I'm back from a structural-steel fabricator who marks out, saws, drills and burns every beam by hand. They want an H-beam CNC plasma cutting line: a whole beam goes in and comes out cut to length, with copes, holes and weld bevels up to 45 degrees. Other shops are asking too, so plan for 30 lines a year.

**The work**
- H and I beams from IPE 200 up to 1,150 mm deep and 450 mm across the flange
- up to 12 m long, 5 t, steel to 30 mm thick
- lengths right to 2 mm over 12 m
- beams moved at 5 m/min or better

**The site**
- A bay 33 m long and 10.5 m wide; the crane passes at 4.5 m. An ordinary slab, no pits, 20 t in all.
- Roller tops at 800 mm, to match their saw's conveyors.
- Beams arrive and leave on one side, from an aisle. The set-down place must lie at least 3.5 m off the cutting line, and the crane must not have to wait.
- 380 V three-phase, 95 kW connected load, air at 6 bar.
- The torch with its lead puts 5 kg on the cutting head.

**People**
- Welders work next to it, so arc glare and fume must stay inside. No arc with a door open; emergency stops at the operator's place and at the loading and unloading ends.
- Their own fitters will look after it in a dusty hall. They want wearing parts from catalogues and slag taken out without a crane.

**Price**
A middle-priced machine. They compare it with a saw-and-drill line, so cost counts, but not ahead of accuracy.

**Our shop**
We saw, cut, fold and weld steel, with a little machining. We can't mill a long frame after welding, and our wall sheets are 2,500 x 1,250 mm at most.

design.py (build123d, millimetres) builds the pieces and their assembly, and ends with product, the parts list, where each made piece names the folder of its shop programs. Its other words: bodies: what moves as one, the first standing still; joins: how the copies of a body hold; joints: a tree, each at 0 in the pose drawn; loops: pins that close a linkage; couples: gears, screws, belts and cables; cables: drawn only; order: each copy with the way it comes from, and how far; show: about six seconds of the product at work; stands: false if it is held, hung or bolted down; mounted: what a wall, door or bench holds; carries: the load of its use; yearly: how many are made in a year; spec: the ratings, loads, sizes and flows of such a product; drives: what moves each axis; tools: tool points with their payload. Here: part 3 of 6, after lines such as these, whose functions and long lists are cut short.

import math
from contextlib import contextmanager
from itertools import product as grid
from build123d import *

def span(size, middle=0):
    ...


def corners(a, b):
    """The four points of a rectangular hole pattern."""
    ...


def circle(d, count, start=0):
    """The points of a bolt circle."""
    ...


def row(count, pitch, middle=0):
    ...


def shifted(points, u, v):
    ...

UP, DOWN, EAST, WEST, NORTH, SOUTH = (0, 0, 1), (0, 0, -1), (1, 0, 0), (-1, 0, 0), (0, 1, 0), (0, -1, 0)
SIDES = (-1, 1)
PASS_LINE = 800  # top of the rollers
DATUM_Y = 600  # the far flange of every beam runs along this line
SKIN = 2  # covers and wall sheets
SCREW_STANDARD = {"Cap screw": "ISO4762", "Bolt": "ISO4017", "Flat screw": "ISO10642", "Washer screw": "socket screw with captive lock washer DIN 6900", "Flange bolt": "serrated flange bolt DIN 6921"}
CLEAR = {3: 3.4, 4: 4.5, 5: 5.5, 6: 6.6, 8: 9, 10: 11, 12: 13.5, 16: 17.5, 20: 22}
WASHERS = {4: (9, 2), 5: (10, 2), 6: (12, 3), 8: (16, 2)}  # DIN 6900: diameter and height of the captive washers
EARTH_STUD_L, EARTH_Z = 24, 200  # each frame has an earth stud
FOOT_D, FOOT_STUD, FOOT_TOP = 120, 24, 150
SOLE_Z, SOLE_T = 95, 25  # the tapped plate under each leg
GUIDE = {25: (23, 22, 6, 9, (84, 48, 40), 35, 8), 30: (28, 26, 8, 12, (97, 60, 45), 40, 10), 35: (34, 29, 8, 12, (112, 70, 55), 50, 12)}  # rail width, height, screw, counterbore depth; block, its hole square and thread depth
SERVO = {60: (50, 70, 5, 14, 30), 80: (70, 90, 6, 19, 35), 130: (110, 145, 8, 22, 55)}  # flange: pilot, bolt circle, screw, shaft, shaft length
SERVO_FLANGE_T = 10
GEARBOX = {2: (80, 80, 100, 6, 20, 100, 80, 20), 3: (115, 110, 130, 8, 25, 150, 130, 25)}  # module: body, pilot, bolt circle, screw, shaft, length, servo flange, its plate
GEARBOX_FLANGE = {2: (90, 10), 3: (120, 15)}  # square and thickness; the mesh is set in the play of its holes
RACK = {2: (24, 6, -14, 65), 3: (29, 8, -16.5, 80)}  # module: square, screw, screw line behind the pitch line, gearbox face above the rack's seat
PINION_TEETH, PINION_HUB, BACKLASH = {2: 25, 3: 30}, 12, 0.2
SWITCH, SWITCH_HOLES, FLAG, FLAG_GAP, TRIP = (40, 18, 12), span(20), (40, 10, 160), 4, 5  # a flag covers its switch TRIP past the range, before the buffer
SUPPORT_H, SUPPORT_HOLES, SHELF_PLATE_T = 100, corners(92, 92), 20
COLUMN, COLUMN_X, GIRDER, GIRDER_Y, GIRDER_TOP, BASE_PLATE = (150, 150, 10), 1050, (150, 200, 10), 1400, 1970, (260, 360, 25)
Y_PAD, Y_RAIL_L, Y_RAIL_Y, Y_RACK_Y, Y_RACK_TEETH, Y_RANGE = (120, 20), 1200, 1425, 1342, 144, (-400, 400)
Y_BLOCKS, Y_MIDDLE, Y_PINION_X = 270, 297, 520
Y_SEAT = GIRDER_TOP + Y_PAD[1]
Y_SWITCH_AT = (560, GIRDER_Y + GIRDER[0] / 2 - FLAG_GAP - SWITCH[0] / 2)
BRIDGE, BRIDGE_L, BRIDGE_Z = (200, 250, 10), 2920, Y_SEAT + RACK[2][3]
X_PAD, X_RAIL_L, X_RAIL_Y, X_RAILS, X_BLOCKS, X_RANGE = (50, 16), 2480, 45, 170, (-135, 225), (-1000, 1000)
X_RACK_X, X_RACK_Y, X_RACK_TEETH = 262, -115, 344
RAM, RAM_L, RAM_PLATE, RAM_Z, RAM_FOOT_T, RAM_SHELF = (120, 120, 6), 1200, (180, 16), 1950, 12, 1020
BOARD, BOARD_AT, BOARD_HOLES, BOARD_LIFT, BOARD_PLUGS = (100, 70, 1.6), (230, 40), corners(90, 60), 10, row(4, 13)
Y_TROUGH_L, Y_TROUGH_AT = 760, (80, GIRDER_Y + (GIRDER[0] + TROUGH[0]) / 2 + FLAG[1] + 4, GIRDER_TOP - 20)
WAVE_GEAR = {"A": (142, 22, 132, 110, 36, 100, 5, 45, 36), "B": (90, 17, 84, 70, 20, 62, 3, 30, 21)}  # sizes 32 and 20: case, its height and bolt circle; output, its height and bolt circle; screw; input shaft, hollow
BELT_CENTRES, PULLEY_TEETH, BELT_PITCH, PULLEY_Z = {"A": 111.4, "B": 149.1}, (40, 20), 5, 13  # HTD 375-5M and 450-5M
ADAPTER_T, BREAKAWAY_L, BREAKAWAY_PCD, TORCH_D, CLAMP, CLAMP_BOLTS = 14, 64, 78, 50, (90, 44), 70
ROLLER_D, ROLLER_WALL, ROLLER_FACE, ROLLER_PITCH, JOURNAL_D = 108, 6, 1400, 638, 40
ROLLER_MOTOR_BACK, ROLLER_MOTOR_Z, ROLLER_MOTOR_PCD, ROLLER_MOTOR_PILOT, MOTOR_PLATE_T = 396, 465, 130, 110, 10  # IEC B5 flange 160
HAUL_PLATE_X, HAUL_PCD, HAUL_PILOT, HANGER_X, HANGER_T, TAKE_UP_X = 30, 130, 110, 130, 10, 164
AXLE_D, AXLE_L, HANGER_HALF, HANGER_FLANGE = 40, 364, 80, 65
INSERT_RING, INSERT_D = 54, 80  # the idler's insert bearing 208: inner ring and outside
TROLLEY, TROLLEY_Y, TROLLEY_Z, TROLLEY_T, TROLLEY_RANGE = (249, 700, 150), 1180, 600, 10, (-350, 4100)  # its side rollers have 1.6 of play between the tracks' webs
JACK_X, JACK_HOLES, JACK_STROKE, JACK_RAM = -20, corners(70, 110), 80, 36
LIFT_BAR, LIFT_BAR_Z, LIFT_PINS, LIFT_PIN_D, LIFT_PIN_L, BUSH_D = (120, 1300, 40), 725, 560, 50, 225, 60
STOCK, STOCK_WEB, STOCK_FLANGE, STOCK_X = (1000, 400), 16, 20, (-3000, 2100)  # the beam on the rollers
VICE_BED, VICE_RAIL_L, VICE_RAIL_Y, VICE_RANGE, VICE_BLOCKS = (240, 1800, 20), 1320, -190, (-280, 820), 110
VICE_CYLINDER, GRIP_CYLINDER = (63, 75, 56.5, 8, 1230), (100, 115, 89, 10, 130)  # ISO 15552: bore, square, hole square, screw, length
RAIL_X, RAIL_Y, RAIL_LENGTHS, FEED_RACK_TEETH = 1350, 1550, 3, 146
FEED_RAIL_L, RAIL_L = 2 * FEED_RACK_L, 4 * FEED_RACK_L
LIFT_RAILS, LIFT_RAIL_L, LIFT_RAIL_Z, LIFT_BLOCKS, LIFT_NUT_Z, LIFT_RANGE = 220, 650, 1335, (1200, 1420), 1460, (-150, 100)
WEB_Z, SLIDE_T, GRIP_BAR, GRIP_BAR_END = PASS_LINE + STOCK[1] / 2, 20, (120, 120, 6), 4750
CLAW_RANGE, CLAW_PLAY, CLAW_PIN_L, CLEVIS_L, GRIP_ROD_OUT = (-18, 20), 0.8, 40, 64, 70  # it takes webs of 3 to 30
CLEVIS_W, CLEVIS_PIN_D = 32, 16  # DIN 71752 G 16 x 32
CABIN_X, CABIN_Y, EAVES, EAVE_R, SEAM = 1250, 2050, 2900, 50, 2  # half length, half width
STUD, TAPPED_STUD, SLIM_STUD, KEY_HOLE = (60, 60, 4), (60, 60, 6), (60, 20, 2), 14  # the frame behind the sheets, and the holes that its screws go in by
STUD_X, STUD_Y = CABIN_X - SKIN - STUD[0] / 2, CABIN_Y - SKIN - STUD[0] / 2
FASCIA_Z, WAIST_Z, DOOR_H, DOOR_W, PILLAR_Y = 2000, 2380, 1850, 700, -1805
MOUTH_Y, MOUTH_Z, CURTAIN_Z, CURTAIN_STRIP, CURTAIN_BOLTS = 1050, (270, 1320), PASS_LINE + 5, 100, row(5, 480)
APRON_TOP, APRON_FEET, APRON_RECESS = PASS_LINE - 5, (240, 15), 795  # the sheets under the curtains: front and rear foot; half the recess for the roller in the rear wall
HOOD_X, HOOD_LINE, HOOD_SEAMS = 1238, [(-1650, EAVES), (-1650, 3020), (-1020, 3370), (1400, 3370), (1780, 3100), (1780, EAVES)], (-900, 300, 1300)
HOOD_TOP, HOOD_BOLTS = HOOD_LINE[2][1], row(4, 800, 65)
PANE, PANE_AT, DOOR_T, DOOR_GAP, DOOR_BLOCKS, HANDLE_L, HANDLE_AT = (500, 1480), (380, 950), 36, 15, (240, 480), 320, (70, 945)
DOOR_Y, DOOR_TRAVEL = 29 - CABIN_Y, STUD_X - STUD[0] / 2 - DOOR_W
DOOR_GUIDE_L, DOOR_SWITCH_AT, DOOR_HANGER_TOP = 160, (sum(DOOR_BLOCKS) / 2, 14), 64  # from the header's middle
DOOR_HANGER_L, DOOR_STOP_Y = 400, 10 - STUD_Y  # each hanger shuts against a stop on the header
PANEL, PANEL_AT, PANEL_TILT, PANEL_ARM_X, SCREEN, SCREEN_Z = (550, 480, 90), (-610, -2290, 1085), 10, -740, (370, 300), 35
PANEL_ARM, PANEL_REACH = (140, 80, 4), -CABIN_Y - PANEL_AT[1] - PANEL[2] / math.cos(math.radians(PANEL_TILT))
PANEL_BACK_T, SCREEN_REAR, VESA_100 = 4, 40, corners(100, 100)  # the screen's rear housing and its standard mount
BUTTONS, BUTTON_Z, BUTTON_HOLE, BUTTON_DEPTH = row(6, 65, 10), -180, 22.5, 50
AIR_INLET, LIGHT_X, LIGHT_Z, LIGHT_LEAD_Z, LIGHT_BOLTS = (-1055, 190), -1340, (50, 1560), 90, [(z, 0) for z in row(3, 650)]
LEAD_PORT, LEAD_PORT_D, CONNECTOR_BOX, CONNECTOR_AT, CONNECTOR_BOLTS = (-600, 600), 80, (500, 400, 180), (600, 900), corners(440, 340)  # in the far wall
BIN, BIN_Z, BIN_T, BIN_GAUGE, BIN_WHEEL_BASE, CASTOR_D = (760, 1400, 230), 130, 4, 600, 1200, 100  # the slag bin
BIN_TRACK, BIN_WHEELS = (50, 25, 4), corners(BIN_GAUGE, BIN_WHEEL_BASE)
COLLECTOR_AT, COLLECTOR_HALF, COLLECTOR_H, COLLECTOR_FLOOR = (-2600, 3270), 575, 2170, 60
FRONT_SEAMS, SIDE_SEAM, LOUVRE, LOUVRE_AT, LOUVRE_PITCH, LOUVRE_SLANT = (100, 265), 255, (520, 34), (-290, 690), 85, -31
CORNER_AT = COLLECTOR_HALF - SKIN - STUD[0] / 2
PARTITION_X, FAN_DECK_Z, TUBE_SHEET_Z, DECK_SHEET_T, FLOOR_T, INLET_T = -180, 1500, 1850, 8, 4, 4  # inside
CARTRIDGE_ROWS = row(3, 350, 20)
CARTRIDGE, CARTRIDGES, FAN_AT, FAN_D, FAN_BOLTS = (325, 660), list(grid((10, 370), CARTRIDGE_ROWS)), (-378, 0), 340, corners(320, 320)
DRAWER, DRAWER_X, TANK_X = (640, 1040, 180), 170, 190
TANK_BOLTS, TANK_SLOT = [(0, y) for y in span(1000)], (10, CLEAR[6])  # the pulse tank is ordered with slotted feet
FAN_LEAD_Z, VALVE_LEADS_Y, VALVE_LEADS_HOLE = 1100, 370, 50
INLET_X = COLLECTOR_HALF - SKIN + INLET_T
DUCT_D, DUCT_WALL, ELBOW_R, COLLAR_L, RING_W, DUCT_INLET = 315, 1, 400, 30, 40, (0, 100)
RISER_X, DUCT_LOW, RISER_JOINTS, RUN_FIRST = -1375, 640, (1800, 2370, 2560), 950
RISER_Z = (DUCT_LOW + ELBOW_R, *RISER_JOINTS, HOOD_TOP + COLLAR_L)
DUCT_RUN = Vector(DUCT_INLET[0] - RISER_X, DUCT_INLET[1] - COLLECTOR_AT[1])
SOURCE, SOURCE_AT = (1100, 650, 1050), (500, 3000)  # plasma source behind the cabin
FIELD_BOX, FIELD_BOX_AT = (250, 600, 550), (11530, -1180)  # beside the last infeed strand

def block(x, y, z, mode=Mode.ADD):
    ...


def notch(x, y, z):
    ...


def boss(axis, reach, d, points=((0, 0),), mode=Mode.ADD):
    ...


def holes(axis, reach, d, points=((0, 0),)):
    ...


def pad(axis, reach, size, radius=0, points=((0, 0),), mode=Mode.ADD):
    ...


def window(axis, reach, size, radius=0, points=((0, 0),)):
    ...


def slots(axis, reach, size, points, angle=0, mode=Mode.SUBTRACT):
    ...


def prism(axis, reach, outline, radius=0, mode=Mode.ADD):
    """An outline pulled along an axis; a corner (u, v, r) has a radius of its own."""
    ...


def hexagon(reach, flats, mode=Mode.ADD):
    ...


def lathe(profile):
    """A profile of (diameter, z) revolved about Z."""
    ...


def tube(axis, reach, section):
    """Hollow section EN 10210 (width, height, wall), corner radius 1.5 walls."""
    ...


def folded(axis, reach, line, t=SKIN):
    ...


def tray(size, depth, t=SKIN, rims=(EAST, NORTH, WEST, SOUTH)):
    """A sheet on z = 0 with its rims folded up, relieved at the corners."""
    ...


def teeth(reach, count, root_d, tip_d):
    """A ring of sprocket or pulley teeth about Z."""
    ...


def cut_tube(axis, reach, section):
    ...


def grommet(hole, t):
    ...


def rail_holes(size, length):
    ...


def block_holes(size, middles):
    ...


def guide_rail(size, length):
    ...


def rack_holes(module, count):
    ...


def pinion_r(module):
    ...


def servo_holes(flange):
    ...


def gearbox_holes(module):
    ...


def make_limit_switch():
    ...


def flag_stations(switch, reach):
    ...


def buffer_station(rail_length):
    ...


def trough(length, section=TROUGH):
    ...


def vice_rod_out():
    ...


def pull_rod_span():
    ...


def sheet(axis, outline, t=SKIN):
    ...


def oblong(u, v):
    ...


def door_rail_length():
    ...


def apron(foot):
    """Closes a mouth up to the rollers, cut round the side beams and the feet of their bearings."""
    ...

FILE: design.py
def make_rear_apron():
    """A roller with its bearings stands in the plane of this one."""
    with BuildPart() as panel:
        apron(APRON_FEET[1])
        notch(span(SKIN), span(2 * APRON_RECESS), (PASS_LINE - ROLLER_D, APRON_TOP))
    return panel.part


def wall_span():
    return span(2 * (CABIN_X - SKIN))


def make_near_eave():
    with BuildPart() as eave:
        folded("X", wall_span(), [(-CABIN_Y, WAIST_Z), (-CABIN_Y, EAVES, EAVE_R), (HOOD_LINE[0][0] + SKIN, EAVES)])
    return eave.part


def make_far_eave():
    with BuildPart() as eave:
        folded("X", wall_span(), [(HOOD_LINE[-1][0] - SKIN, EAVES), (CABIN_Y, EAVES), (CABIN_Y, WAIST_Z)])
    return eave.part


def make_waist_sheet():
    return sheet("Y", oblong(wall_span(), (DOOR_H + SEAM, WAIST_Z - SEAM)))


def make_left_door_sheet():
    with BuildPart() as panel:
        block((wall_span()[0], -DOOR_W), span(SKIN), (0, DOOR_H))
        holes("Y", span(SKIN), BUTTON_HOLE, [AIR_INLET])
        holes("Y", span(SKIN), 30, [(PANEL_ARM_X - 40, PANEL_AT[2])])
    return panel.part


def make_right_door_sheet():
    return sheet("Y", oblong((DOOR_W, wall_span()[1]), (0, DOOR_H)))


def make_lead_sheet():
    with BuildPart() as panel:
        block((wall_span()[0], -SEAM / 2), span(SKIN), (0, DOOR_H))
        holes("Y", span(SKIN), LEAD_PORT_D, [LEAD_PORT])
    return panel.part


def make_connector_sheet():
    with BuildPart() as panel:
        block((SEAM / 2, wall_span()[1]), span(SKIN), (0, DOOR_H))
        window("Y", span(SKIN), (300, 200), 20, [CONNECTOR_AT])
        holes("Y", span(SKIN), CLEAR[8], shifted(CONNECTOR_BOLTS, *CONNECTOR_AT))
    return panel.part


def make_grommet():
    return grommet(LEAD_PORT_D, SKIN)


def make_connector_box():
    depth = CONNECTOR_BOX[2]
    with BuildPart() as box:
        pad("Z", (0, depth), CONNECTOR_BOX[:2], 8)
        for x, y in grid(row(4, 110), span(170)):
            block(span(60, x), span(120, y), (depth, depth + 25))  # sockets for the cabinet's cables
            notch(span(44, x), span(104, y), (depth + 6, depth + 25))
        holes("Z", (0, 16), 8, CONNECTOR_BOLTS)
    return box.part


def hood_rail_span():
    return HOOD_LINE[0][0] + 2 * SKIN, HOOD_LINE[-1][0] - 2 * SKIN


def make_hood_rail():
    middle = sum(hood_rail_span()) / 2
    with BuildPart() as rail:
        tube("Y", [y - middle for y in hood_rail_span()], TAPPED_STUD)
        holes("Z", (-STUD[0], 0), 6, [(CABIN_X - HOOD_X, y - middle) for y in HOOD_BOLTS])
    return rail.part


def make_near_gable():
    return sheet("X", [*HOOD_LINE[:3], (-SEAM / 2, HOOD_TOP), (-SEAM / 2, EAVES)])


def make_far_gable():
    return sheet("X", [(SEAM / 2, EAVES), (SEAM / 2, HOOD_TOP), *HOOD_LINE[3:]])


def hood_span():
    return span(2 * (HOOD_X - SKIN))


def make_near_slope():
    """Each slope is folded in two halves and butt-welded."""
    with BuildPart() as slope:
        folded("X", span(HOOD_X - SKIN), [*HOOD_LINE[:3], (HOOD_SEAMS[0], HOOD_TOP)])
    return slope.part


def make_far_slope():
    with BuildPart() as slope:
        folded("X", span(HOOD_X - SKIN), [(HOOD_SEAMS[2], HOOD_TOP), *HOOD_LINE[3:]])
    return slope.part


def make_duct_roof():
    with BuildPart() as roof:
        block(hood_span(), HOOD_SEAMS[:2], span(SKIN))
        holes("Z", span(SKIN), DUCT_D - 10, [DUCT_INLET])
    return roof.part


def make_plain_roof():
    return sheet("Z", oblong(hood_span(), HOOD_SEAMS[1:]))


def make_hood_rib():
    return cut_tube("X", hood_span(), SLIM_STUD)


def make_curtain():
    top, hem = MOUTH_Z[1] + STUD[0], MOUTH_Z[1] - 20
    with BuildPart() as curtain:
        block((0, 3), span(2 * MOUTH_Y - 4), (CURTAIN_Z, top))
        for y in row(20, CURTAIN_STRIP):
            notch((0, 3), span(3, y), (CURTAIN_Z, hem))
        notch((0, 3), (DATUM_Y - STOCK[0] - 50, DATUM_Y + 50), (CURTAIN_Z, WEB_Z + STOCK_WEB))
        for y in ((DATUM_Y - STOCK[0] - 50, DATUM_Y - STOCK[0] + 50), (DATUM_Y - 150, DATUM_Y + 50)):
            notch((0, 3), y, (CURTAIN_Z, PASS_LINE + STOCK[1] + 5))
        holes("X", (0, 3), CLEAR[5], [(y, top - STUD[0] / 2) for y in CURTAIN_BOLTS])
    return curtain.part


def make_curtain_bar():
    with BuildPart() as bar:
        block((0, 5), span(2 * MOUTH_Y - 20), span(40))
        holes("X", (0, 5), CLEAR[5], [(y, 0) for y in CURTAIN_BOLTS])
    return bar.part


def door_size():
    return DOOR_W - 0.2, DOOR_H - DOOR_GAP - 5


def on_door(x, z):
    """A point of the right leaf, from the middle of its tray."""
    return x - DOOR_W / 2, z - DOOR_GAP - door_size()[1] / 2


def door_leaf(side):
    with BuildPart() as leaf:
        tray(door_size(), DOOR_T)
        x, z = on_door(*PANE_AT)
        window("Z", (0, SKIN), PANE, 10, [(-side * x, z)])
        x, z = on_door(*HANDLE_AT)
        holes("Z", (0, SKIN), CLEAR[8], [(-side * x, v) for v in span(HANDLE_L, z)])
    return leaf.part


def make_left_door():
    return door_leaf(-1)


def make_right_door():
    return door_leaf(1)


def make_door_hanger():
    middle, back = sum(DOOR_BLOCKS) / 2, STUD[0] / 2 - STUD_Y + GUIDE[25][4][2] - DOOR_Y
    with BuildPart() as hanger:
        folded("X", span(DOOR_HANGER_L), [(6, -31), (back, -31), (back, DOOR_HANGER_TOP), (6, DOOR_HANGER_TOP)], 4)
        holes("Z", (DOOR_HANGER_TOP, DOOR_HANGER_TOP + 4), 4, [(x, DOOR_SWITCH_AT[1] - STUD_Y - DOOR_Y) for x in SWITCH_HOLES])
        holes("Y", (back, back + 4), CLEAR[6], block_holes(25, [(x - middle, 0) for x in DOOR_BLOCKS]))
    return hanger.part


def make_door_rail():
    return guide_rail(25, door_rail_length())


def make_door_switch():
    return make_limit_switch()


def make_door_tag():
    return make_limit_switch()


def make_pane():
    with BuildPart() as pane:
        block(span(PANE[0] + 40), (0, 5), span(PANE[1] + 40))
    return pane.part


def make_handle():
    with BuildPart() as handle:
        boss("X", span(HANDLE_L + 40), 26, [(0, 45)])
        boss("Z", (0, 45), 20, [(x, 0) for x in span(HANDLE_L)])
        holes("Z", (0, 18), 8, [(x, 0) for x in span(HANDLE_L)])
    return handle.part


def make_light_strip():
    length = LIGHT_Z[1] - LIGHT_Z[0]
    with BuildPart() as lamp:
        prism("X", span(length), [(-45, 0), (45, 0), (40, 14, 5), (-40, 14, 5)])
        holes("Z", (0, 11), 5, LIGHT_BOLTS)
    return lamp.part


def make_air_valve():
    with BuildPart() as valve:
        lathe([(12, -16), (22, -16), (22, 0), (34, 0), (34, 70), (20, 70), (20, 110), (12, 110)])
        boss("Y", (12, 40), 16, [(0, 40)])
        block(span(150), (40, 48), span(22, 40))
    return valve.part


def make_ring_nut():
    with BuildPart() as nut:
        hexagon((0, 6), 27)
        holes("Z", (0, 6), 22)
    return nut.part


def make_panel_arm():
    tilt = math.radians(PANEL_TILT)
    with BuildPart() as arm:
        tube("Y", (-PANEL_REACH - 20, 0), PANEL_ARM)
        split(bisect_by=Plane((0, -PANEL_REACH, 0), z_dir=(0, math.cos(tilt), -math.sin(tilt))))
    return arm.part


def panel_bolts():
    return [(x, PANEL[2] - 15) for x in span(400)]


def make_panel_front():
    with BuildPart() as front:
        tray(PANEL[:2], PANEL[2])
        window("Z", (0, SKIN), [side + 1 for side in SCREEN], 4, [(0, SCREEN_Z)])
        holes("Z", (0, SKIN), BUTTON_HOLE, [(-x, BUTTON_Z) for x in BUTTONS])
        holes("Y", span(PANEL[1]), CLEAR[4], panel_bolts())
        holes("X", (0, PANEL[0]), CLEAR[8], [(y, 35) for y in span(HANDLE_L)])
    return front.part


def make_panel_back():
    with BuildPart() as back:
        tray((PANEL[0] - 2 * SKIN - 1, PANEL[1] - 2 * SKIN), 28, PANEL_BACK_T, (NORTH, SOUTH))
        holes("Y", span(PANEL[1]), 4, [(x, PANEL[2] - z) for x, z in panel_bolts()])
        holes("Z", (0, PANEL_BACK_T), CLEAR[4], shifted(VESA_100, 0, SCREEN_Z))
        holes("Z", (0, PANEL_BACK_T), 40, [(PANEL_ARM_X - 40 - PANEL_AT[0], 16)])
    return back.part


def make_touch_screen():
    depth = PANEL[2] - PANEL_BACK_T
    with BuildPart() as screen:
        pad("Z", (0, SCREEN_REAR), [side - 70 for side in SCREEN], 8)
        pad("Z", (SCREEN_REAR, depth), SCREEN, 4)
        window("Z", (depth - 1, depth), [side - 24 for side in SCREEN])
        holes("Z", (0, 10), 4, VESA_100)
    return screen.part


def button(head, height):
    with BuildPart() as knob:
        lathe([(0, -BUTTON_DEPTH), (20, -BUTTON_DEPTH), (20, -16), (22, -16), (22, 0), (29, 0), (29, 8), (head, 9), (head, height - 3), (head - 6, height), (0, height)])
    return knob.part


def make_push_button():
    return button(24, 14)


def make_stop_button():
    return button(40, 28)


def make_slag_bin():
    with BuildPart() as pan:
        tray(BIN[:2], BIN[2], BIN_T)
        holes("Z", (0, BIN_T), CLEAR[12], BIN_WHEELS)
    return pan.part


def make_bin_track():
    return trough(BIN[1], BIN_TRACK)


def make_door_guide():
    return trough(DOOR_GUIDE_L, BIN_TRACK)


def make_castor_fork():
    with BuildPart() as fork:
        prism("X", span(52), [(-35, BIN_Z), (-18, 32, 14), (18, 32, 14), (35, BIN_Z)])
        notch(span(42), span(80), (0, BIN_Z - 12))
        boss("X", span(52), 12, [(0, CASTOR_D / 2)])
        boss("Z", (BIN_Z, BIN_Z + 20), 12)
    return fork.part


def make_castor_wheel():
    with BuildPart() as wheel:
        boss("X", span(41), CASTOR_D, [(0, CASTOR_D / 2)])
        holes("X", span(41), 12.2, [(0, CASTOR_D / 2)])
    return wheel.part


# ---------------------------------------------------------------- fume collector and duct

def collector_inside():
    return span(2 * (COLLECTOR_HALF - SKIN))


def collector_height():
    return COLLECTOR_FLOOR - 20, COLLECTOR_H - SKIN


def between_posts(x, y):
    """The outline of a deck, notched where it meets the corner posts."""
    wall, post, outline = COLLECTOR_HALF - SKIN, CORNER_AT - STUD[0] / 2, []
    for k, (u, v) in enumerate(oblong(x, y)):
        a, b = math.copysign(post, u), math.copysign(post, v)
        outline += [(u, b), (a, b), (a, v)][::-1 if k % 2 else 1] if abs(u) == abs(v) == wall else [(u, v)]
    return outline


def make_collector_post():
    return cut_tube("Z", (0, COLLECTOR_H - SKIN - 8), STUD)


def make_post_cap():
    with BuildPart() as cap:
        pad("Z", (0, 8), (STUD[0] - 4, STUD[0] - 4), 4)
        holes("Z", (0, 8), 8)
    return cap.part


def make_collector_floor():
    return sheet("Z", between_posts(collector_inside(), collector_inside()), FLOOR_T)


def make_collector_roof():
    with BuildPart() as roof:
        pad("Z", (0, 3), (2 * COLLECTOR_HALF, 2 * COLLECTOR_HALF), 3)
        holes("Z", (0, 3), CLEAR[8], corners(2 * CORNER_AT, 2 * CORNER_AT))
    return roof.part


def make_louvre_sheet():
    with BuildPart() as panel:
        block((-COLLECTOR_HALF, FRONT_SEAMS[0]), span(SKIN), collector_height())
        slots("Y", span(SKIN), LOUVRE, [(LOUVRE_AT[0], LOUVRE_AT[1] - k * LOUVRE_PITCH) for k in range(6)], LOUVRE_SLANT)
    return panel.part


def make_collector_stile():
    return sheet("Y", oblong(FRONT_SEAMS, collector_height()))


def make_collector_black_sheet():
    return sheet("Y", oblong((FRONT_SEAMS[1], COLLECTOR_HALF), collector_height()))


def make_vent_sheet():
    with BuildPart() as panel:
        block(span(SKIN), (collector_inside()[0], SIDE_SEAM), collector_height())
        slots("X", span(SKIN), (80, 12), list(grid(span(130, -190), row(20, 50, 630))))
    return panel.part


def make_collector_dark_sheet():
    return sheet("X", oblong((SIDE_SEAM, collector_inside()[1]), collector_height()))


def make_inlet_sheet():
    through = (-SKIN / 2, INLET_T - SKIN / 2)
    with BuildPart() as panel:
        block(through, collector_inside(), collector_height())
        holes("X", through, DUCT_D - 10, [(0, DUCT_LOW)])
    return panel.part


def make_drawer_sheet():
    with BuildPart() as panel:
        block(span(2 * COLLECTOR_HALF), span(SKIN), collector_height())
        notch(span(DRAWER[0] + 2, DRAWER_X), span(SKIN), span(DRAWER[2] + 2, COLLECTOR_FLOOR + (FLOOR_T + DRAWER[2]) / 2))
        holes("Y", span(SKIN), LEAD_PORT_D, [(FAN_AT[0], FAN_LEAD_Z)])
    return panel.part


def dirty_side():
    """The plan of the filter chamber."""
    return (PARTITION_X, collector_inside()[1]), (STUD[0] / 2 - CORNER_AT, collector_inside()[1])


def partition_height():
    return COLLECTOR_FLOOR + FLOOR_T / 2, TUBE_SHEET_Z - DECK_SHEET_T


def make_long_partition():
    return sheet("X", oblong(collector_inside(), partition_height()))


def make_short_partition():
    return sheet("Y", oblong(dirty_side()[0], partition_height()))


def make_tube_sheet():
    with BuildPart() as deck:
        prism("Z", (-DECK_SHEET_T, 0), between_posts((PARTITION_X - SKIN, collector_inside()[1]), collector_inside()))
        holes("Z", (-DECK_SHEET_T, 0), CARTRIDGE[0] + 2, CARTRIDGES)
        holes("Z", (-DECK_SHEET_T, 0), 6, [point for middle in CARTRIDGES for point in shifted(cartridge_ears(), *middle)] + shifted(TANK_BOLTS, TANK_X, 0))
    return deck.part


def make_fan_deck():
    with BuildPart() as deck:
        prism("Z", (-DECK_SHEET_T, 0), between_posts((collector_inside()[0], PARTITION_X - SKIN), collector_inside()))
        holes("Z", (-DECK_SHEET_T, 0), FAN_D + 4, [FAN_AT])
        holes("Z", (-DECK_SHEET_T, 0), VALVE_LEADS_HOLE, [(FAN_AT[0], VALVE_LEADS_Y)])
        holes("Z", (-DECK_SHEET_T, 0), 8, shifted(FAN_BOLTS, *FAN_AT))
    return deck.part


def make_deck_grommet():
    return grommet(VALVE_LEADS_HOLE, DECK_SHEET_T)


def cartridge_ears():
    return circle(370, 2, 135)


def make_filter_cartridge():
    d, length = CARTRIDGE
    with BuildPart() as cartridge:
        teeth((10 - length, -10), 48, d - 50, d - 2)  # pleats
        for z in (-length, -10):
            boss("Z", (z, z + 10), d)
        boss("Z", (0, 4), d + 15)
        boss("Z", (0, 4), 40, cartridge_ears())
        holes("Z", (10 - length, 4), 215)
        holes("Z", (0, 4), CLEAR[6], cartridge_ears())
    return cartridge.part


def make_pulse_tank():
    with BuildPart() as tank:
        boss("Y", span(940), 130, [(0, 130)])
        for y in span(920):
            block(span(50), span(10, y), (0, 100))
            block(span(50), span(70, math.copysign(490, y)), (0, 4))
        boss("X", span(400), 34, [(y, 130) for y in CARTRIDGE_ROWS])  # blow pipes
        boss("Z", (150, 250), 80, [(0, y) for y in CARTRIDGE_ROWS])  # valves
        slots("Z", (0, 4), TANK_SLOT, TANK_BOLTS, 90)
    return tank.part


def make_fan():
    with BuildPart() as fan:
        pad("Z", (0, 4), (360, 360), 10)
        boss("Z", (-170, 0), 12, circle(FAN_D - 14, 4))
        lathe([(0, -520), (200, -520), (220, -490), (220, -180), (FAN_D, -180), (FAN_D, -170), (28.1, -170), (28.1, -230), (0, -230)])
        holes("Z", (0, 4), 220)
        holes("Z", (0, 4), CLEAR[8], FAN_BOLTS)
    return fan.part


def make_fan_wheel():
    with BuildPart() as wheel:
        lathe([(220, -6), (306, -6), (306, -3), (220, -3)])
        lathe([(0, -229), (28, -229), (28, -150), (306, -150), (306, -146), (0, -146)])
        with BuildSketch(Plane.XY.offset(-146)):
            with PolarLocations(128, 8):
                Rectangle(56, 3, rotation=50)
        extrude(amount=140)
    return wheel.part


def make_dust_drawer():
    with BuildPart() as drawer:
        tray(DRAWER[:2], DRAWER[2])
        holes("Y", (0, DRAWER[1]), CLEAR[8], [(x, DRAWER[2] / 2) for x in span(HANDLE_L)])
    return drawer.part


def duct(length):
    with BuildPart() as pipe:
        boss("Z", (0, length), DUCT_D)
        holes("Z", (0, length), DUCT_D - 2 * DUCT_WALL)
    return pipe.part


def make_duct_collar():
    return duct(COLLAR_L)


def make_inlet_stub():
    return duct(RISER_X - ELBOW_R - COLLECTOR_AT[0] - INLET_X)


def make_riser_foot():
    return duct(RISER_Z[1] - RISER_Z[0])


def make_riser_middle():
    return duct(RISER_Z[2] - RISER_Z[1])


def make_riser_sleeve():
    return duct(RISER_Z[3] - RISER_Z[2])


def make_riser_head():
    return duct(RISER_Z[4] - RISER_Z[3])


def make_short_run():
    return duct(RUN_FIRST)

def make_long_run():
    return duct(int(DUCT_RUN.length) - 2 * ELBOW_R - RUN_FIRST)


def make_elbow():
    """It starts along z and turns toward x; each end runs straight into its clamp ring."""
    with BuildPart() as elbow:
        with BuildLine(Plane.XZ):
            FilletPolyline((0, 0), (0, ELBOW_R), (ELBOW_R, ELBOW_R), radius=ELBOW_R - COLLAR_L)
        with BuildSketch():
            Circle(DUCT_D / 2)
            Circle(DUCT_D / 2 - DUCT_WALL, mode=Mode.SUBTRACT)
        sweep()
    return elbow.part


def make_duct_clip():
    d, half = DUCT_D + 0.1, RING_W / 2
    with BuildPart() as clip:
        lathe([(d, -half), (d + 3, -half), (d + 3, -8), (d + 14, -4), (d + 14, 4), (d + 3, 8), (d + 3, half), (d, half)])
        for side in SIDES:
            block(span(36, side * (d / 2 + 19)), span(16), span(30))
    return clip.part


def make_plasma_source():
    length, w, h = SOURCE
    with BuildPart() as source:
        pad("X", span(length), (w, h - 60), 30, [(0, (h + 60) / 2)])
        boss("Z", (0, 60), 80, corners(length - 200, w - 150))
        window("X", (length / 2 - 10, length / 2), (w - 200, 20), 0, [(0, z) for z in row(10, 50, 500)])
    return source.part


def make_field_box():
    w, length, h = FIELD_BOX
    with BuildPart() as box:
        pad("Z", (0, 100), (w - 30, length - 30), 5)
        pad("Z", (100, h), (w, length), 8)
        pad("X", (-w / 2 - 12, 0), (length - 30, h - 130), 6, [(0, h / 2 + 50)])  # door
    return box.part


# ---------------------------------------------------------------- parts list and the record of assembly

PLACES, BODIES, STEPS = {}, {"line": []}, [[]]
JOINS, JOINTS, COUPLES, LOOPS, DRIVES, CABLES, ANCHORED = ([] for _ in range(7))
ON = ["line"]

TEAL, GREY, DARK, PALE, WHITE, BLACK = "#1f6a85 paint", "#77787a paint", "#454547 paint", "#b4b5b6 paint", "#ececec paint", "#232324 paint"
S235, S355, DC01, GALVANISED, C45, ALLOY, AL = "mild steel S235", "structural steel S355", "steel DC01", "galvanised steel DX51D", "steel C45", "alloy steel 42CrMo4", "aluminium 6061-T6"


def made(material, finish, *names):
    return {name: {"folder": name.lower().replace(" ", "_"), "material": material, "finish": finish} for name in names}


def bought(name, grams, finish="steel", threads=(), material="steel", **more):
    return {"bought": name, "grams": grams, "finish": finish, "material": material, **({"threads": list(threads)} if threads else {}), **more}


def tapped(axis, reach, d, points=((0, 0),), male=False, pitch=None):
    """The threads of a bought unit, given like its holes."""
    pitch = pitch or {3: 0.5, 4: 0.7, 5: 0.8, 6: 1, 8: 1.25, 10: 1.5, 12: 1.75, 16: 2, 20: 2.5, 24: 3}[d]
    return [{"male": male, "d": d, "pitch": pitch, "from": spot(axis, reach[0], point), "to": spot(axis, reach[1], point)} for point in points]


def spot(axis, level, point):
    k = "XYZ".index(axis)
    return [*point[:k], level, *point[k:]]


def at(x=0, y=0, z=0, up=UP, ahead=None):
    """A place: the piece's z points along up, its x along ahead."""
    return Location(Plane((x, y, z), x_dir=ahead or (NORTH if abs(up[0]) == 1 else EAST), z_dir=up))


def where(place, x=0, y=0, z=0):
    return [round(v, 3) for v in (place * Pos(x, y, z)).position]


def heading(place, way=UP):
    return [round(v, 6) for v in (place * Pos(*way)).position - place.position]


def add_copies(piece, places):
    first = len(PLACES.setdefault(piece, []))
    PLACES[piece] += places
    names = [f"{piece}-{first + k + 1}" for k in range(len(places))]
    BODIES.setdefault(ON[-1], []).extend(names)
    return names


def way_in(way, travel):
    return {"in_place": way} if isinstance(way, str) else {"path": way} if isinstance(way[0], tuple) else {"from": list(way), "travel": travel}


def put(piece, places, way=UP, travel=50, **joins):
    """One step: copies of a piece come from a way, and are joined (weld=, press=, ...) to the copies named. No way: they go in with the step before."""
    single = isinstance(places, Location)
    names = add_copies(piece, [places] if single else list(places))
    if way is None:
        STEPS[-1][-1]["put"] += names
    else:
        STEPS[-1].append({"put": list(names), **way_in(way, travel)})
    for how, others in joins.items():
        join(how, grid(names, [others] if isinstance(others, str) else others))
    return names[0] if single else names


def join(how, pairs):
    JOINS.extend([a, b, how] for a, b in pairs)


def screws(d, length, face, points=((0, 0),), kind="Cap screw", travel=None, path=None):
    """Screws whose heads bear on a face (a place whose z points out of the work)."""
    piece = f"{kind} M{d}x{length}"
    PIECES[piece] = {"bought": f"{SCREW_STANDARD[kind]} M{d}x{length}"}
    if kind in ("Washer screw", "Flange bolt"):
        shank = length - (WASHERS[d][1] if kind == "Washer screw" else 0)
        PIECES[piece] = bought(PIECES[piece]["bought"], round(0.006 * d * d * (length + 3 * d)), "zinc steel", tapped("Z", (0, -shank), d, male=True))
    elif kind == "Flat screw" and d > 12:
        PIECES[piece] = bought(f"countersunk socket screw ISO 10642 M{d}x{length}, 10.9", round(0.007 * d * d * length), "blackened steel", tapped("Z", (-d, -length), d, male=True))
    return put(piece, [face * Pos(*point) for point in points], path or heading(face), travel or length + 2)


def bolts(d, length, face, points=((0, 0),)):
    return screws(d, length, face, points, "Bolt")


def nuts(d, face, points=((0, 0),), travel=30):
    PIECES[f"Nut M{d}"] = {"bought": f"ISO4032 M{d}"}
    return put(f"Nut M{d}", [face * Pos(*point) for point in points], heading(face), travel)


def set_screw(d, length, hub, bore, z):
    """A set screw on the -x side of a hub, its tip on the shaft."""
    PIECES[f"Set screw M{d}x{length}"] = {"bought": f"ISO4026 M{d}x{length}"}
    put(f"Set screw M{d}x{length}", hub * at(-bore / 2 - length, 0, z, WEST), heading(hub, WEST), length + 4)


def earth(face, piece):
    put("Earth stud", face, heading(face), weld=piece)


def through_bolts(d, length, grip, face, points):
    bolts(d, length, face, points)
    nuts(d, face * at(z=-grip, up=DOWN), [(u, -v) for u, v in points], length - grip + 2)


@contextmanager
def group(name, way=UP, travel=300):
    """What is put inside is built aside, and then comes in as one."""
    STEPS.append([])
    yield
    steps = STEPS.pop()
    STEPS[-1] += [{"group": name, "steps": steps}, {"put": ["@" + name], **way_in(way, travel)}]


@contextmanager
def body(name):
    ON.append(name)
    yield
    ON.pop()


def axis_of(name, kind, place, way=UP, reach=None, **more):
    """A joint between the present body and the body of that name."""
    JOINTS.append({"name": name, "type": kind, "on": ON[-1], "moves": name, "at": where(place), "axis": heading(place, way), **({"range": list(reach)} if reach else {}), **more})
    return name


def unit(fixed, moving, place, moves, way, travel, shift=Location()):
    """A bought unit of a fixed and a moving part."""
    case = put(fixed, place, way, travel)
    with body(moves):
        return [case, put(moving, place * shift, None)]


def drive(joint, by, rated, peak, speed, brake=False):
    DRIVES.append({"joint": joint, "by": by, "rated": rated, "peak": peak, "speed": speed, "brake": brake})


def copies(piece, shape):
    return [place * shape for place in PLACES[piece]]


def servo_parts(piece, rating, grams):
    name = f"AC servo motor {rating}, 17 bit absolute encoder"
    return {piece: bought(name, grams * 0.75, BLACK, material="aluminium"), piece + " rotor": bought(name, grams * 0.25)}


def rack_parts(piece, module, ratio, grams):
    shaft, length, flange = GEARBOX[module][4:7]
    name = f"planetary gearbox, square flange {GEARBOX_FLANGE[module][0]}, {ratio}:1"
    threads = tapped("Z", (-length, 18 - length), SERVO[flange][2], servo_holes(flange))
    return {f"{piece} gearbox": bought(name, grams * 0.6, "aluminium", threads), f"{piece} gearbox output": bought(name, grams * 0.3), f"{piece} gearbox input": bought(name, grams * 0.1),
            f"{piece} pinion": bought(f"hardened pinion module {module}, {PINION_TEETH[module]} teeth, keyed", {2: 400, 3: 1400}[module], "blackened steel", tapped("X", (-shaft / 2 - 10, -shaft / 2), 6, [(0, -PINION_HUB / 2)]))}


def rail_part(size, length):
    return bought(f"hardened linear guide rail HGR{size} x {length}", round(length * {25: 3.2, 30: 4.5, 35: 6.3}[size]))


def rack_part(module, count):
    length = round(count * module * math.pi)
    return bought(f"hardened gear rack module {module} x {length}", round(length * {2: 4.1, 3: 5.9}[module]), "blackened steel")


def wave_parts(name, size, grams):
    _, h, _, _, rise, pcd, screw, shaft, _ = WAVE_GEAR[name]
    title = f"hollow strain wave reducer size {size}, 100:1, with crossed-roller bearing and lip seals"
    return {f"{name} gear case": bought(title, grams * 0.4), f"{name} gear output": bought(title, grams * 0.45, threads=tapped("Z", (h + rise, h + rise - 12), screw, circle(pcd, 8))), f"{name} wave generator": bought(title, grams * 0.15),
            f"{name} pulley": bought(f"timing pulley HTD 5M, 40 teeth, bore {shaft}", 110, "aluminium", tapped("X", (-32.5, -shaft / 2), 4, [(0, 4)]), "aluminium")}


PIECES = {
    "Earth stud": bought("earthing weld stud M8 with nut", 60, "copper"),
    "Levelling foot": bought("levelling foot M24 x 150 with lock nut, anchored base 120", 1600, "blackened steel", tapped("Z", (SOLE_Z, FOOT_TOP), FOOT_STUD, male=True)),
    **{f"Guide block {size}": bought(f"linear guide ball bearing block HGH{size}CA, preloaded (ZA)", grams, threads=tapped("Z", (GUIDE[size][4][2], GUIDE[size][4][2] - GUIDE[size][6]), GUIDE[size][2], block_holes(size, [(0, 0)])))
       for size, grams in ((25, 510), (30, 880), (35, 1450))},
    **servo_parts("Feed servo", "380 V 2000 W", 8500), **servo_parts("Gantry servo", "220 V 750 W", 2800), **servo_parts("Brake servo", "220 V 750 W with 4 N m brake", 3500),
    **servo_parts("A servo", "220 V 400 W", 1400), **servo_parts("B servo", "220 V 200 W with brake", 1300),
    **rack_parts("Gantry", 2, 20, 2800), **rack_parts("Feed", 3, 40, 8500),
    **made(AL, "aluminium", "Nut bracket"),
    **made(S235, GREY, "Buffer post", "Limit flag"),
    "Screw support": bought("support unit with motor bracket, paired angular-contact bearings 7204 and lock nut", 1700, "blackened steel", tapped("Z", (SUPPORT_H, SUPPORT_H - 14), 6, servo_holes(80))),
    "Screw support rings": bought("support unit with motor bracket, paired angular-contact bearings 7204 and lock nut", 200),
    "Coupling": bought("disc coupling 40, bores 14 and 19", 130, "aluminium", tapped("X", (-20, -7), 6, [(0, 50)]) + tapped("X", (-20, -9.5), 6, [(0, 77)]), "aluminium"),
    "Limit switch": bought("inductive proximity sensor 24 V PNP, senses 8 mm from its end", 30, "#e0a010 plastic", material="PBT"),
    "Buffer": bought("buffer 34 x 30 with stud M10", 70, "black rubber", tapped("Z", (0, -16), 10, male=True)),
    **made(S235, TEAL, "Column", "Girder", "Frame tie", "Column base", "Frame gusset", "Y pad"),
    **made(S235, WHITE, "Bridge truck", "Bridge beam", "X rail pad", "X rack pad", "Ram tube", "Ram plate", "Ram foot", "Ram shelf"),
    **made(AL, "aluminium", "Saddle", "Saddle deck", "A housing", "Arm top", "Arm", "Torch adapter", "Torch cradle", "Torch cap"),
    **made(S235, BLACK, "Y trough", "X trough", "Trough bracket", "Cable rest"),
    **made("stainless steel 304", "stainless steel", "Cable sleeve"),
    **made(DC01, TEAL, "Screw cover", "Belt cover", "Board cover"),
    **made("FR4", "green plastic", "Sensor board"),
    "Y rail": rail_part(30, Y_RAIL_L), "X rail": rail_part(25, X_RAIL_L), "Z rail": rail_part(25, RAM_L),
    "Y rack": rack_part(2, Y_RACK_TEETH), "X rack": rack_part(2, X_RACK_TEETH),
    "Z ball screw": bought("ball screw 25 x 10 with nut and wipers", 3900), "Z ball nut": bought("ball screw 25 x 10 with nut and wipers", 500),
    "Ram stop": bought("buffer 20 x 35 with stud M6", 30, "black rubber", tapped("Z", (0, -10), 6, male=True)),
    "Tail bearing outer": {"bought": "BEARING 6003"}, "Tail bearing inner": {"bought": "BEARING 6003"},
    **wave_parts("A", 32, 3100), **wave_parts("B", 20, 900),
    "Motor pulley": bought("flanged timing pulley HTD 5M, 20 teeth, keyed bore 14", 40, "aluminium", tapped("X", (-17, -7), 4, [(0, 4)]), "aluminium"),
    "A belt": bought("timing belt HTD 375-5M-9", 15, "black rubber", material="rubber"), "B belt": bought("timing belt HTD 450-5M-9", 18, "black rubber", material="rubber"),
    "Board spacer": bought("hexagon spacer M3 x 10, male and female", 2, "brass", tapped("Z", (0, -6), 3, male=True) + tapped("Z", (BOARD_LIFT, BOARD_LIFT - 7), 3), "brass"),
    "Breakaway": bought("magnetic breakaway torch holder with collision sensor 24 V", 800, BLACK, tapped("Z", (BREAKAWAY_L, BREAKAWAY_L - 14), 6, [(x, 0) for x in span(22)]), "aluminium"),
    "Plasma torch": bought("water-cooled plasma bevel torch 300 A, barrel 50", 2200, "copper", material="brass"),
    "Laser sensor": bought("laser distance sensor 24 V with shutter", 400, "#c0281e paint", tapped("Z", (0, -14), 5, [(0, y) for y in span(30)]), "aluminium"),
    **made(S235, TEAL, "Long side beam", "Short side beam", "Side beam cap", "Module leg", "Module tie", "Long stretcher", "Short stretcher", "Module sole", "Roller motor plate", "Guard post"),
    **made(S235, "#5c5a58 steel", "Roller tube", "Idle journal", "Drive journal"),
    **made(DC01, BLACK, "Long guard", "Short guard", "Drive guard"),
    "Key": bought("parallel key DIN 6885 A 12 x 8 x 50", 36),
    "Pillow block": bought("pillow block bearing UCP208", 1600, DARK, material="cast iron"),
    "Pillow insert": bought("pillow block bearing UCP208", 400),
    "Roller sprocket": bought("double simplex sprocket 12B, 17 teeth, keyed bore 40", 2000, "blackened steel", tapped("X", (-35, -20), 8)),
    "Motor sprocket": bought("sprocket 12B, 17 teeth, keyed bore 30", 1400, "blackened steel", tapped("X", (-35, -15), 8, [(0, -24)])),
    "Roller chain": bought("roller chain 12B-1, 84 links", 1900, "blackened steel"),
    "Drive chain": bought("roller chain 12B-1, 68 links", 1500, "blackened steel"),
    "Roller gearmotor": bought("helical gear motor 380 V 750 W, 50:1, flange 160", 24000, BLACK, tapped("Z", (0, -16), 8, circle(ROLLER_MOTOR_PCD, 4, 45))),
    "Roller gearmotor shaft": bought("helical gear motor 380 V 750 W, 50:1, flange 160", 1000),
    **made(S235, TEAL, "Strand leg", "Strand tie", "Strand conduit", "Strand sole", "Strand cap", "Strand shelf", "Haul plate", "Chain dog", "Lift guide", "Track stop"),
    **made(S355, TEAL, "Strand track", "Idler hanger", "Trolley"),
    **made(S355, DARK, "Lift bar"),
    **made(C45, "steel", "Lift pin", "Idler axle"),
    "Lift bush": bought("plain bronze bearing bush 50 x 55 x 50", 180, "brass", material="brass"),
    "Haul gearmotor": bought("worm gear motor with brake and encoder 380 V 1500 W, 80:1", 34000, BLACK, tapped("X", (0, -20), 10, circle(HAUL_PCD, 4, 45))),
    "Haul gearmotor shaft": bought("worm gear motor with brake and encoder 380 V 1500 W, 80:1", 1000),
    "Haul sprocket": bought("sprocket 16B, 24 teeth, keyed bore 35", 4500, "blackened steel", tapped("X", (-37.5, -17.5), 8, [(0, 25)])),
    "Idler sprocket": bought("idler sprocket 16B, 24 teeth, with insert ball bearing, bore 40", 4000, "blackened steel"),
    "Idler sleeve": bought("idler sprocket 16B, 24 teeth, with insert ball bearing, bore 40", 400, threads=tapped("X", (-INSERT_RING / 2, -AXLE_D / 2), 6, [(0, 23)])),
    "Haul chain": bought("roller chain 16B-1, 453 links with a connecting link at each end", 31000, "blackened steel"),
    "Track roller": bought("combined track roller 100 with adjustable side roller, stud M20", 2400, threads=tapped("Z", (-TROLLEY_T, -32), 20, male=True)),
    "Jack": bought("worm screw jack 25 kN, stroke 80, with brake motor 380 V 750 W and limit switches", 16000, BLACK, tapped("Z", (0, -25), 12, JACK_HOLES)),
    "Jack ram": bought("worm screw jack 25 kN, stroke 80, with brake motor 380 V 750 W and limit switches", 2400, threads=tapped("Z", (LIFT_BAR_Z - TROLLEY_Z, LIFT_BAR_Z - TROLLEY_Z - 25), 12)),
    **made(S235, TEAL, "Vice bed", "Datum post"),
    **made(S355, TEAL, "Vice bracket"),
    **made(S235, WHITE, "Vice jaw", "Jaw lug"),
    **made(S235, PALE, "Rail beam", "Rail flange", "Feed rail pad", "Feed rack pad", "Pedestal base", "Pedestal side", "Pedestal flank", "Feed stop", "Carriage plate", "Pinion guard"),
    **made(S235, BLACK, "Feed trough", "Tower tube", "Tower plate", "Tower shelf", "Lift stop", "Gripper slide"),
    **made(S235, DARK, "Gripper bar", "Nose plate", "Tail plate", "Cylinder plate"),
    **made(S355, DARK, "Gripper cheek"),
    **made(ALLOY, "blackened steel", "Claw"),
    **made(DC01, WHITE, "Tower cover", "Tower hood"),
    **made(DC01, TEAL, "Tower lid"),
    "Vice rail": rail_part(25, VICE_RAIL_L), "Lift rail": rail_part(25, LIFT_RAIL_L), "Feed rail": rail_part(35, round(FEED_RAIL_L)), "Feed rack": rack_part(3, FEED_RACK_TEETH),
    "Guide roller": bought("hardened guide roller 100 x 118 on two ball bearings, stud M20", 5500),
    "Guide roller stud": bought("hardened guide roller 100 x 118 on two ball bearings, stud M20", 1800, threads=tapped("Z", (0, -19), 20, male=True)),
    "Vice cylinder": bought("pneumatic cylinder ISO 15552, 63 x 1100", 6500, "aluminium", tapped("Z", (0, -18), 8, corners(VICE_CYLINDER[2], VICE_CYLINDER[2])), "aluminium"),
    "Vice piston": bought("pneumatic cylinder ISO 15552, 63 x 1100", 3500, "chrome", tapped("Z", (vice_rod_out(), vice_rod_out() + 22), 16, male=True)),
    "Grip cylinder": bought("compact pneumatic cylinder 100 x 60", 1900, "aluminium", tapped("Z", (0, -18), 10, corners(GRIP_CYLINDER[2], GRIP_CYLINDER[2])), "aluminium"),
    "Grip piston": bought("compact pneumatic cylinder 100 x 60", 800, "chrome", tapped("Z", (GRIP_ROD_OUT, GRIP_ROD_OUT - 24), 16)),
    "Shelf grommet": bought("grommet 36", 15, "black rubber", material="rubber"),
    "Pull rod": bought("tie rod 16 x 2552, both ends M16", 4000, "zinc steel", [*tapped("X", span(50, pull_rod_span()[0] + 25), 16, male=True), *tapped("X", span(50, pull_rod_span()[1] - 25), 16, male=True)]),
    "Clevis": bought("clevis DIN 71752 M16", 290, "zinc steel", tapped("X", (CLEVIS_L, 38), 16)),
    "Clevis pin": bought("clevis pin DIN 1445 16 x 32, M12", 80, "zinc steel", tapped("Z", (-CLEVIS_W, -CLEVIS_W - 17), 12, male=True)),
    "Claw pin": bought("shoulder screw ISO 7379 20 x 40, M16", 200, "blackened steel", tapped("Z", (-CLAW_PIN_L, -CLAW_PIN_L - 22), 16, male=True)),
    "Earthing brush": bought("earthing brush 400 A, copper graphite, in a sprung holder", 4000, "brass", material="brass"),
    "Lift ball screw": bought("ball screw 25 x 5 with nut and wipers", 1800), "Lift ball nut": bought("ball screw 25 x 5 with nut and wipers", 500),
    "H beam": {"bought": "H-beam 1000 x 400 x 16 x 20, the workpiece", "material": S235, "finish": "#4a4644 paint", "prop": True},
    **made(S235, GREY, "End post", "Corner post", "End rail", "Eaves rail", "Side rail", "Door header", "Jamb", "Door jamb", "Lintel", "Sill rail", "Curtain bar", "Door hanger", "Panel arm"),
    **made(DC01, "#2b7390 paint", "Far fascia", "Near fascia", "Rear fascia", "Pillar"),
    **made(DC01, GREY, "Near porch shell", "Far porch shell", "Porch roof", "Rear side sheet", "Rear brow", "Front apron", "Rear apron", "Near eave", "Far eave", "Waist sheet", "Left door sheet", "Right door sheet", "Lead sheet", "Connector sheet", "Left door", "Right door", "Panel back"),
    **made(DC01, "#8e8f91 paint", "Near porch face", "Far porch face", "Porch brow", "Porch sill"),
    **made(DC01, DARK, "Near band", "Top band", "Near gable", "Far gable", "Near slope", "Far slope", "Duct roof", "Plain roof"),
    **made(S235, DARK, "Hood rail", "Hood rib", "Slag bin", "Bin track", "Door guide"),
    **made(DC01, WHITE, "Panel front"),
    "Curtain": bought("strip curtain to size, opaque silicone, strips 100 x 3", 4300, "#7d7d7d rubber", material="silicone"),
    "Door rail": rail_part(25, door_rail_length()),
    "Door switch": bought("coded safety door sensor 24 V, two channels, range 15 mm", 40, "#e0a010 plastic", material="PBT"),
    "Door tag": bought("coded actuator for a safety door sensor", 20, "#e0a010 plastic", material="PBT"),
    "Pane": bought("dark welding filter pane, polycarbonate 540 x 1520 x 5", 4900, "#55585c plastic", material="PC"),
    "Handle": bought("tubular handle 320, M8", 350, WHITE, tapped("Z", (0, 18), 8, [(x, 0) for x in span(HANDLE_L)]), "aluminium"),
    "Light strip": bought("LED status lamp 24 V 12 W, 1500 long", 1800, "#2f7fd6 plastic", tapped("Z", (0, 11), 5, LIGHT_BOLTS), "aluminium"),
    "Air valve": bought("bulkhead air inlet with shut-off cock", 550, BLACK, tapped("Z", (0, -16), 22, male=True, pitch=1), "brass"),
    "Ring nut": bought("panel nut M22 x 1", 12, "zinc steel", tapped("Z", (0, 6), 22, pitch=1)),
    "Touch screen": bought("industrial touch screen 17 inch, 24 V 30 W", 5000, "#0c0c0e plastic", tapped("Z", (0, 10), 4, VESA_100), "aluminium"),
    "Push button": bought("push button 22 mm, 24 V", 35, "black plastic", tapped("Z", (0, -16), 22, male=True, pitch=1), "PA6"),
    "Stop button": bought("emergency stop button 22 mm, two channels, 24 V", 55, "#8a1c16 plastic", tapped("Z", (0, -16), 22, male=True, pitch=1), "PA6"),
    "Grommet": bought("grommet 80", 12, "black rubber", material="rubber"),
    "Connector box": bought("terminal box IP54 with glands, heavy-duty sockets, earth bar, air filter-regulator and valve island 24 V", 18000, DARK, tapped("Z", (0, 16), 8, CONNECTOR_BOLTS)),
    "Castor fork": bought("iron castor 100 with stem M12", 500, "zinc steel", tapped("Z", (BIN_Z, BIN_Z + 20), 12, male=True)),
    "Castor wheel": bought("iron castor 100 with stem M12", 1500, "blackened steel"),
    **made(S235, GREY, "Collector post", "Post cap", "Collector floor", "Tube sheet", "Fan deck"),
    **made(DC01, "#2b7390 paint", "Louvre sheet", "Vent sheet"),
    **made(DC01, "#cfcfcf paint", "Collector roof", "Collector stile", "Long partition", "Short partition"),
    **made(DC01, BLACK, "Collector black sheet"),
    **made(DC01, DARK, "Collector dark sheet", "Inlet sheet", "Drawer sheet", "Dust drawer"),
    **made(DC01, PALE, "Duct collar", "Inlet stub"),
    **made(GALVANISED, "zinc steel", "Riser foot", "Riser middle", "Riser sleeve", "Riser head", "Short run", "Long run"),
    "Elbow": bought("pressed duct elbow 315, 90 degrees, galvanised", 4800, "zinc steel"),
    "Duct clip": bought("duct clamp ring (two-piece clip) 315", 900, "zinc steel"),
    "Filter cartridge": bought("filter cartridge 325 x 660, 15 m2, PTFE-coated polyester, with its gasket", 6000, "white plastic"),
    "Deck grommet": bought("grommet 50", 9, "black rubber", material="rubber"),
    "Pulse tank": bought("pulse air tank with three solenoid valves 24 V and blow pipes", 18000, TEAL),
    "Fan": bought("plug fan with motor 380 V 5500 W, 4200 m3/h at 4100 rpm", 52000, GREY),
    "Fan wheel": bought("plug fan with motor 380 V 5500 W, 4200 m3/h at 4100 rpm", 5000, "zinc steel"),
    "Plasma source": bought("plasma power supply 380 V, 300 A, with cooler and gas console", 340000, DARK),
    "Field box": bought("floor-standing terminal box IP54 with isolators for the infeed motors", 25000, BLACK),
    **made(S235, TEAL, "Datum stop", "Stop plate"),
    "Stop station": bought("emergency stop button in an enclosure IP65, two channels, 24 V", 200, "#e0a010 plastic", material="PC"),
}


def lay_rails(piece, size, length, places):
    _, h, screw, sunk = GUIDE[size][:4]
    for place in places:
        put(piece, place, heading(place))
        screws(screw, size, place * Pos(0, 0, h - sunk), [(x, 0) for x in rail_holes(size, length)])


def run_on_blocks(size, places, stations, end):
    """Blocks are run onto the rails from x = end."""
    for x in sorted(stations, key=lambda station: -abs(end - station)):
        put(f"Guide block {size}", [place * Pos(x, 0) for place in places], heading(places[0], EAST if end > x else WEST), abs(end - x) + 60)


def screw_blocks(size, places, stations, plate):
    for place in places:
        screws(GUIDE[size][2], plate + 10, place * Pos(0, 0, GUIDE[size][4][2] + plate), block_holes(size, [(x, 0) for x in stations]), "Washer screw")


def lay_rack(piece, module, count, place):
    side, screw, line, _ = RACK[module]
    rack = put(piece, place)
    screws(screw, side + 6, place * Pos(0, line, side - screw - 1), [(x, 0) for x in rack_holes(module, count)])
    return rack


def screw_servo(flange, face):
    screws(SERVO[flange][2], 25 if flange > 80 else 20, face * at(z=-SERVO_FLANGE_T, up=DOWN), servo_holes(flange))


def rack_drive(name, piece, module, ratio, rack, place, x):
    """Servo, planetary gearbox and pinion of the present slide, meshing at x along the rack."""
    slide, r = next(joint for joint in JOINTS if joint["name"] == ON[-1]), pinion_r(module)
    screw, shaft, length, flange, plate = GEARBOX[module][3:]
    face, turn = place * at(x, r, RACK[module][3], DOWN), Rot(0, 0, 90 + math.degrees(x / r))
    slow, fast = axis_of(f"{name} pinion", "hinge", face), axis_of(f"{name} rotor", "hinge", face)
    _, output = unit(f"{piece} gearbox", f"{piece} gearbox output", face, slow, UP, 100, turn)
    with body(fast):
        sun = put(f"{piece} gearbox input", face, None)
    seat, screw_length = face * at(z=-GEARBOX_FLANGE[module][1], up=DOWN), GEARBOX_FLANGE[module][1] + plate - 10
    for side in SIDES:
        screws(screw, screw_length, seat, [hole for hole in gearbox_holes(module) if hole[1] * side > 0], path=[(0, 0, screw_length + 2), tuple(heading(seat, (0, side * flange, 0)))])
    with body(slow):
        hub = face * turn * Pos(0, 0, RACK[module][3] - RACK[module][0] - 1)
        wheel = put(f"{piece} pinion", hub, DOWN)
        set_screw(6, 10, hub, shaft, -PINION_HUB / 2)
    motor = unit(f"{piece} servo", f"{piece} servo rotor", face * Pos(0, 0, -length), fast, UP, 60)
    screw_servo(flange, face * Pos(0, 0, -length))
    sense = Vector(slide["axis"]).dot(Vector(heading(place, EAST)))
    COUPLES.append({"follows": slow, "drive": slide["name"], "ratio": sense * math.degrees(1 / r), "between": [wheel, rack]})
    COUPLES.append({"follows": fast, "drive": slow, "ratio": ratio, "between": [sun, output], "unit": True})
    return motor


def fit_screw_drive(name, seat):
    """Support, coupling and braked servo on the ball screw that stands through the seat."""
    _, rings = unit("Screw support", "Screw support rings", seat, name, UP, 70)
    join("press", [(rings, BODIES[name][0])])
    screws(8, 25, seat * Pos(0, 0, 12), SUPPORT_HOLES)
    with body(name):
        put("Coupling", seat, UP, 70)
        set_screw(6, 12, seat, 14, 50)
    face = seat * at(z=SUPPORT_H, up=DOWN)
    motor = unit("Brake servo", "Brake servo rotor", face, name, UP, 40)
    screw_servo(80, face)
    with body(name):
        set_screw(6, 10, seat, 19, 77)
    return motor


def fit_switch(face, piece="Limit switch", screw_length=20, path=None):
    put(piece, face, path or heading(face), 20)
    screws(4, screw_length, face * Pos(0, 0, SWITCH[2]), [(x, 0) for x in SWITCH_HOLES], path=path)


def build_frame():
    """Four columns and two girders, free of the cabin, with the pads for the Y rails and racks."""
    feet, under, middle = corners(2 * COLUMN_X, 2 * GIRDER_Y), GIRDER_TOP - GIRDER[1], GIRDER_TOP - GIRDER[1] / 2
    stops = [at(Y_MIDDLE + side * buffer_station(Y_RAIL_L), y, Y_SEAT, ahead=(-side, 0, 0)) for side in SIDES for y in span(2 * Y_RAIL_Y)]
    bases = put("Column base", [at(*foot) for foot in feet])
    columns = put("Column", [at(*foot, BASE_PLATE[2]) for foot in feet])
    girders = put("Girder", [at(0, y, middle) for y in span(2 * GIRDER_Y)])
    put("Frame tie", [at(x, 0, middle) for x in span(2 * COLUMN_X)], UP, 220, weld=girders)
    gussets = [put("Frame gusset", at(i * (COLUMN_X - COLUMN[0] / 2), k * GIRDER_Y, under, ahead=(-i, 0, 0)), (0, k, 0), 100) for i, k in grid(SIDES, SIDES)]
    pads = put("Y pad", [at(0, side * GIRDER_Y, GIRDER_TOP + Y_PAD[1] / 2, (0, 0, side)) for side in SIDES])
    for first, second in ((columns, bases), (columns, girders * 2), (gussets, columns), (gussets, girders * 2), (pads, girders)):
        join("weld", zip(first, second))
    brackets = put("Trough bracket", [at(x, GIRDER_Y + GIRDER[0] / 2, Y_TROUGH_AT[2], ahead=WEST) for x in span(500, Y_TROUGH_AT[0])], NORTH, weld=girders[1])
    put("Limit flag", [at(x, GIRDER_Y + GIRDER[0] / 2, BRIDGE_Z + 15 - FLAG[2]) for x in flag_stations(Y_SWITCH_AT[0], Y_RANGE)], NORTH, weld=girders[1])
    put("Y trough", at(*Y_TROUGH_AT), weld=brackets)
    earth(at(COLUMN_X, GIRDER_Y + COLUMN[1] / 2, EARTH_Z, NORTH), columns[-1])
    ANCHORED.extend(bases)
    return stops


def belt_stage(name, gear_face):
    """A strain wave gear with its pulley, screwed to its housing; returns the pulley."""
    _, h, pcd, _, _, _, screw, shaft, _ = WAVE_GEAR[name]
    fast, hub = axis_of(f"{name} input", "hinge", gear_face), gear_face * at(z=-PULLEY_Z, up=DOWN)
    with group(f"{name} gear", heading(gear_face), 50):
        _, output = unit(f"{name} gear case", f"{name} gear output", gear_face, name, UP, 50)
        with body(fast):
            generator = put(f"{name} wave generator", gear_face, None)
            wheel = put(f"{name} pulley", hub, heading(hub), 30)
            set_screw(4, 10, hub, shaft, 4)
    screws(screw, {"A": 35, "B": 25}[name], gear_face * Pos(0, 0, h), circle(pcd, 6, 30))
    COUPLES.append({"follows": fast, "drive": name, "ratio": 101, "between": [generator, output], "unit": True})
    return wheel


def belt_motor(name, face, wheel, belt_place, rated, peak):
    rotor, hub = axis_of(f"{name} rotor", "hinge", face), face * Pos(0, 0, PULLEY_Z)
    with group(f"{name} motor", heading(face, DOWN), 40):
        motor = unit(f"{name} servo", f"{name} servo rotor", face, rotor, UP, 50)
        with body(rotor):
            small = put("Motor pulley", hub, heading(hub), 30)
            set_screw(4, 10, hub, SERVO[60][3], 4)
    belt = put(f"{name} belt", belt_place, "wound")
    screws(4, 20, face * at(z=-SERVO_FLANGE_T, up=DOWN), servo_holes(60), "Washer screw")
    COUPLES.append({"follows": rotor, "drive": f"{name} input", "between": [small, wheel], "belt": belt})
    drive(name, motor, rated, peak, 89, brake=name == "B")
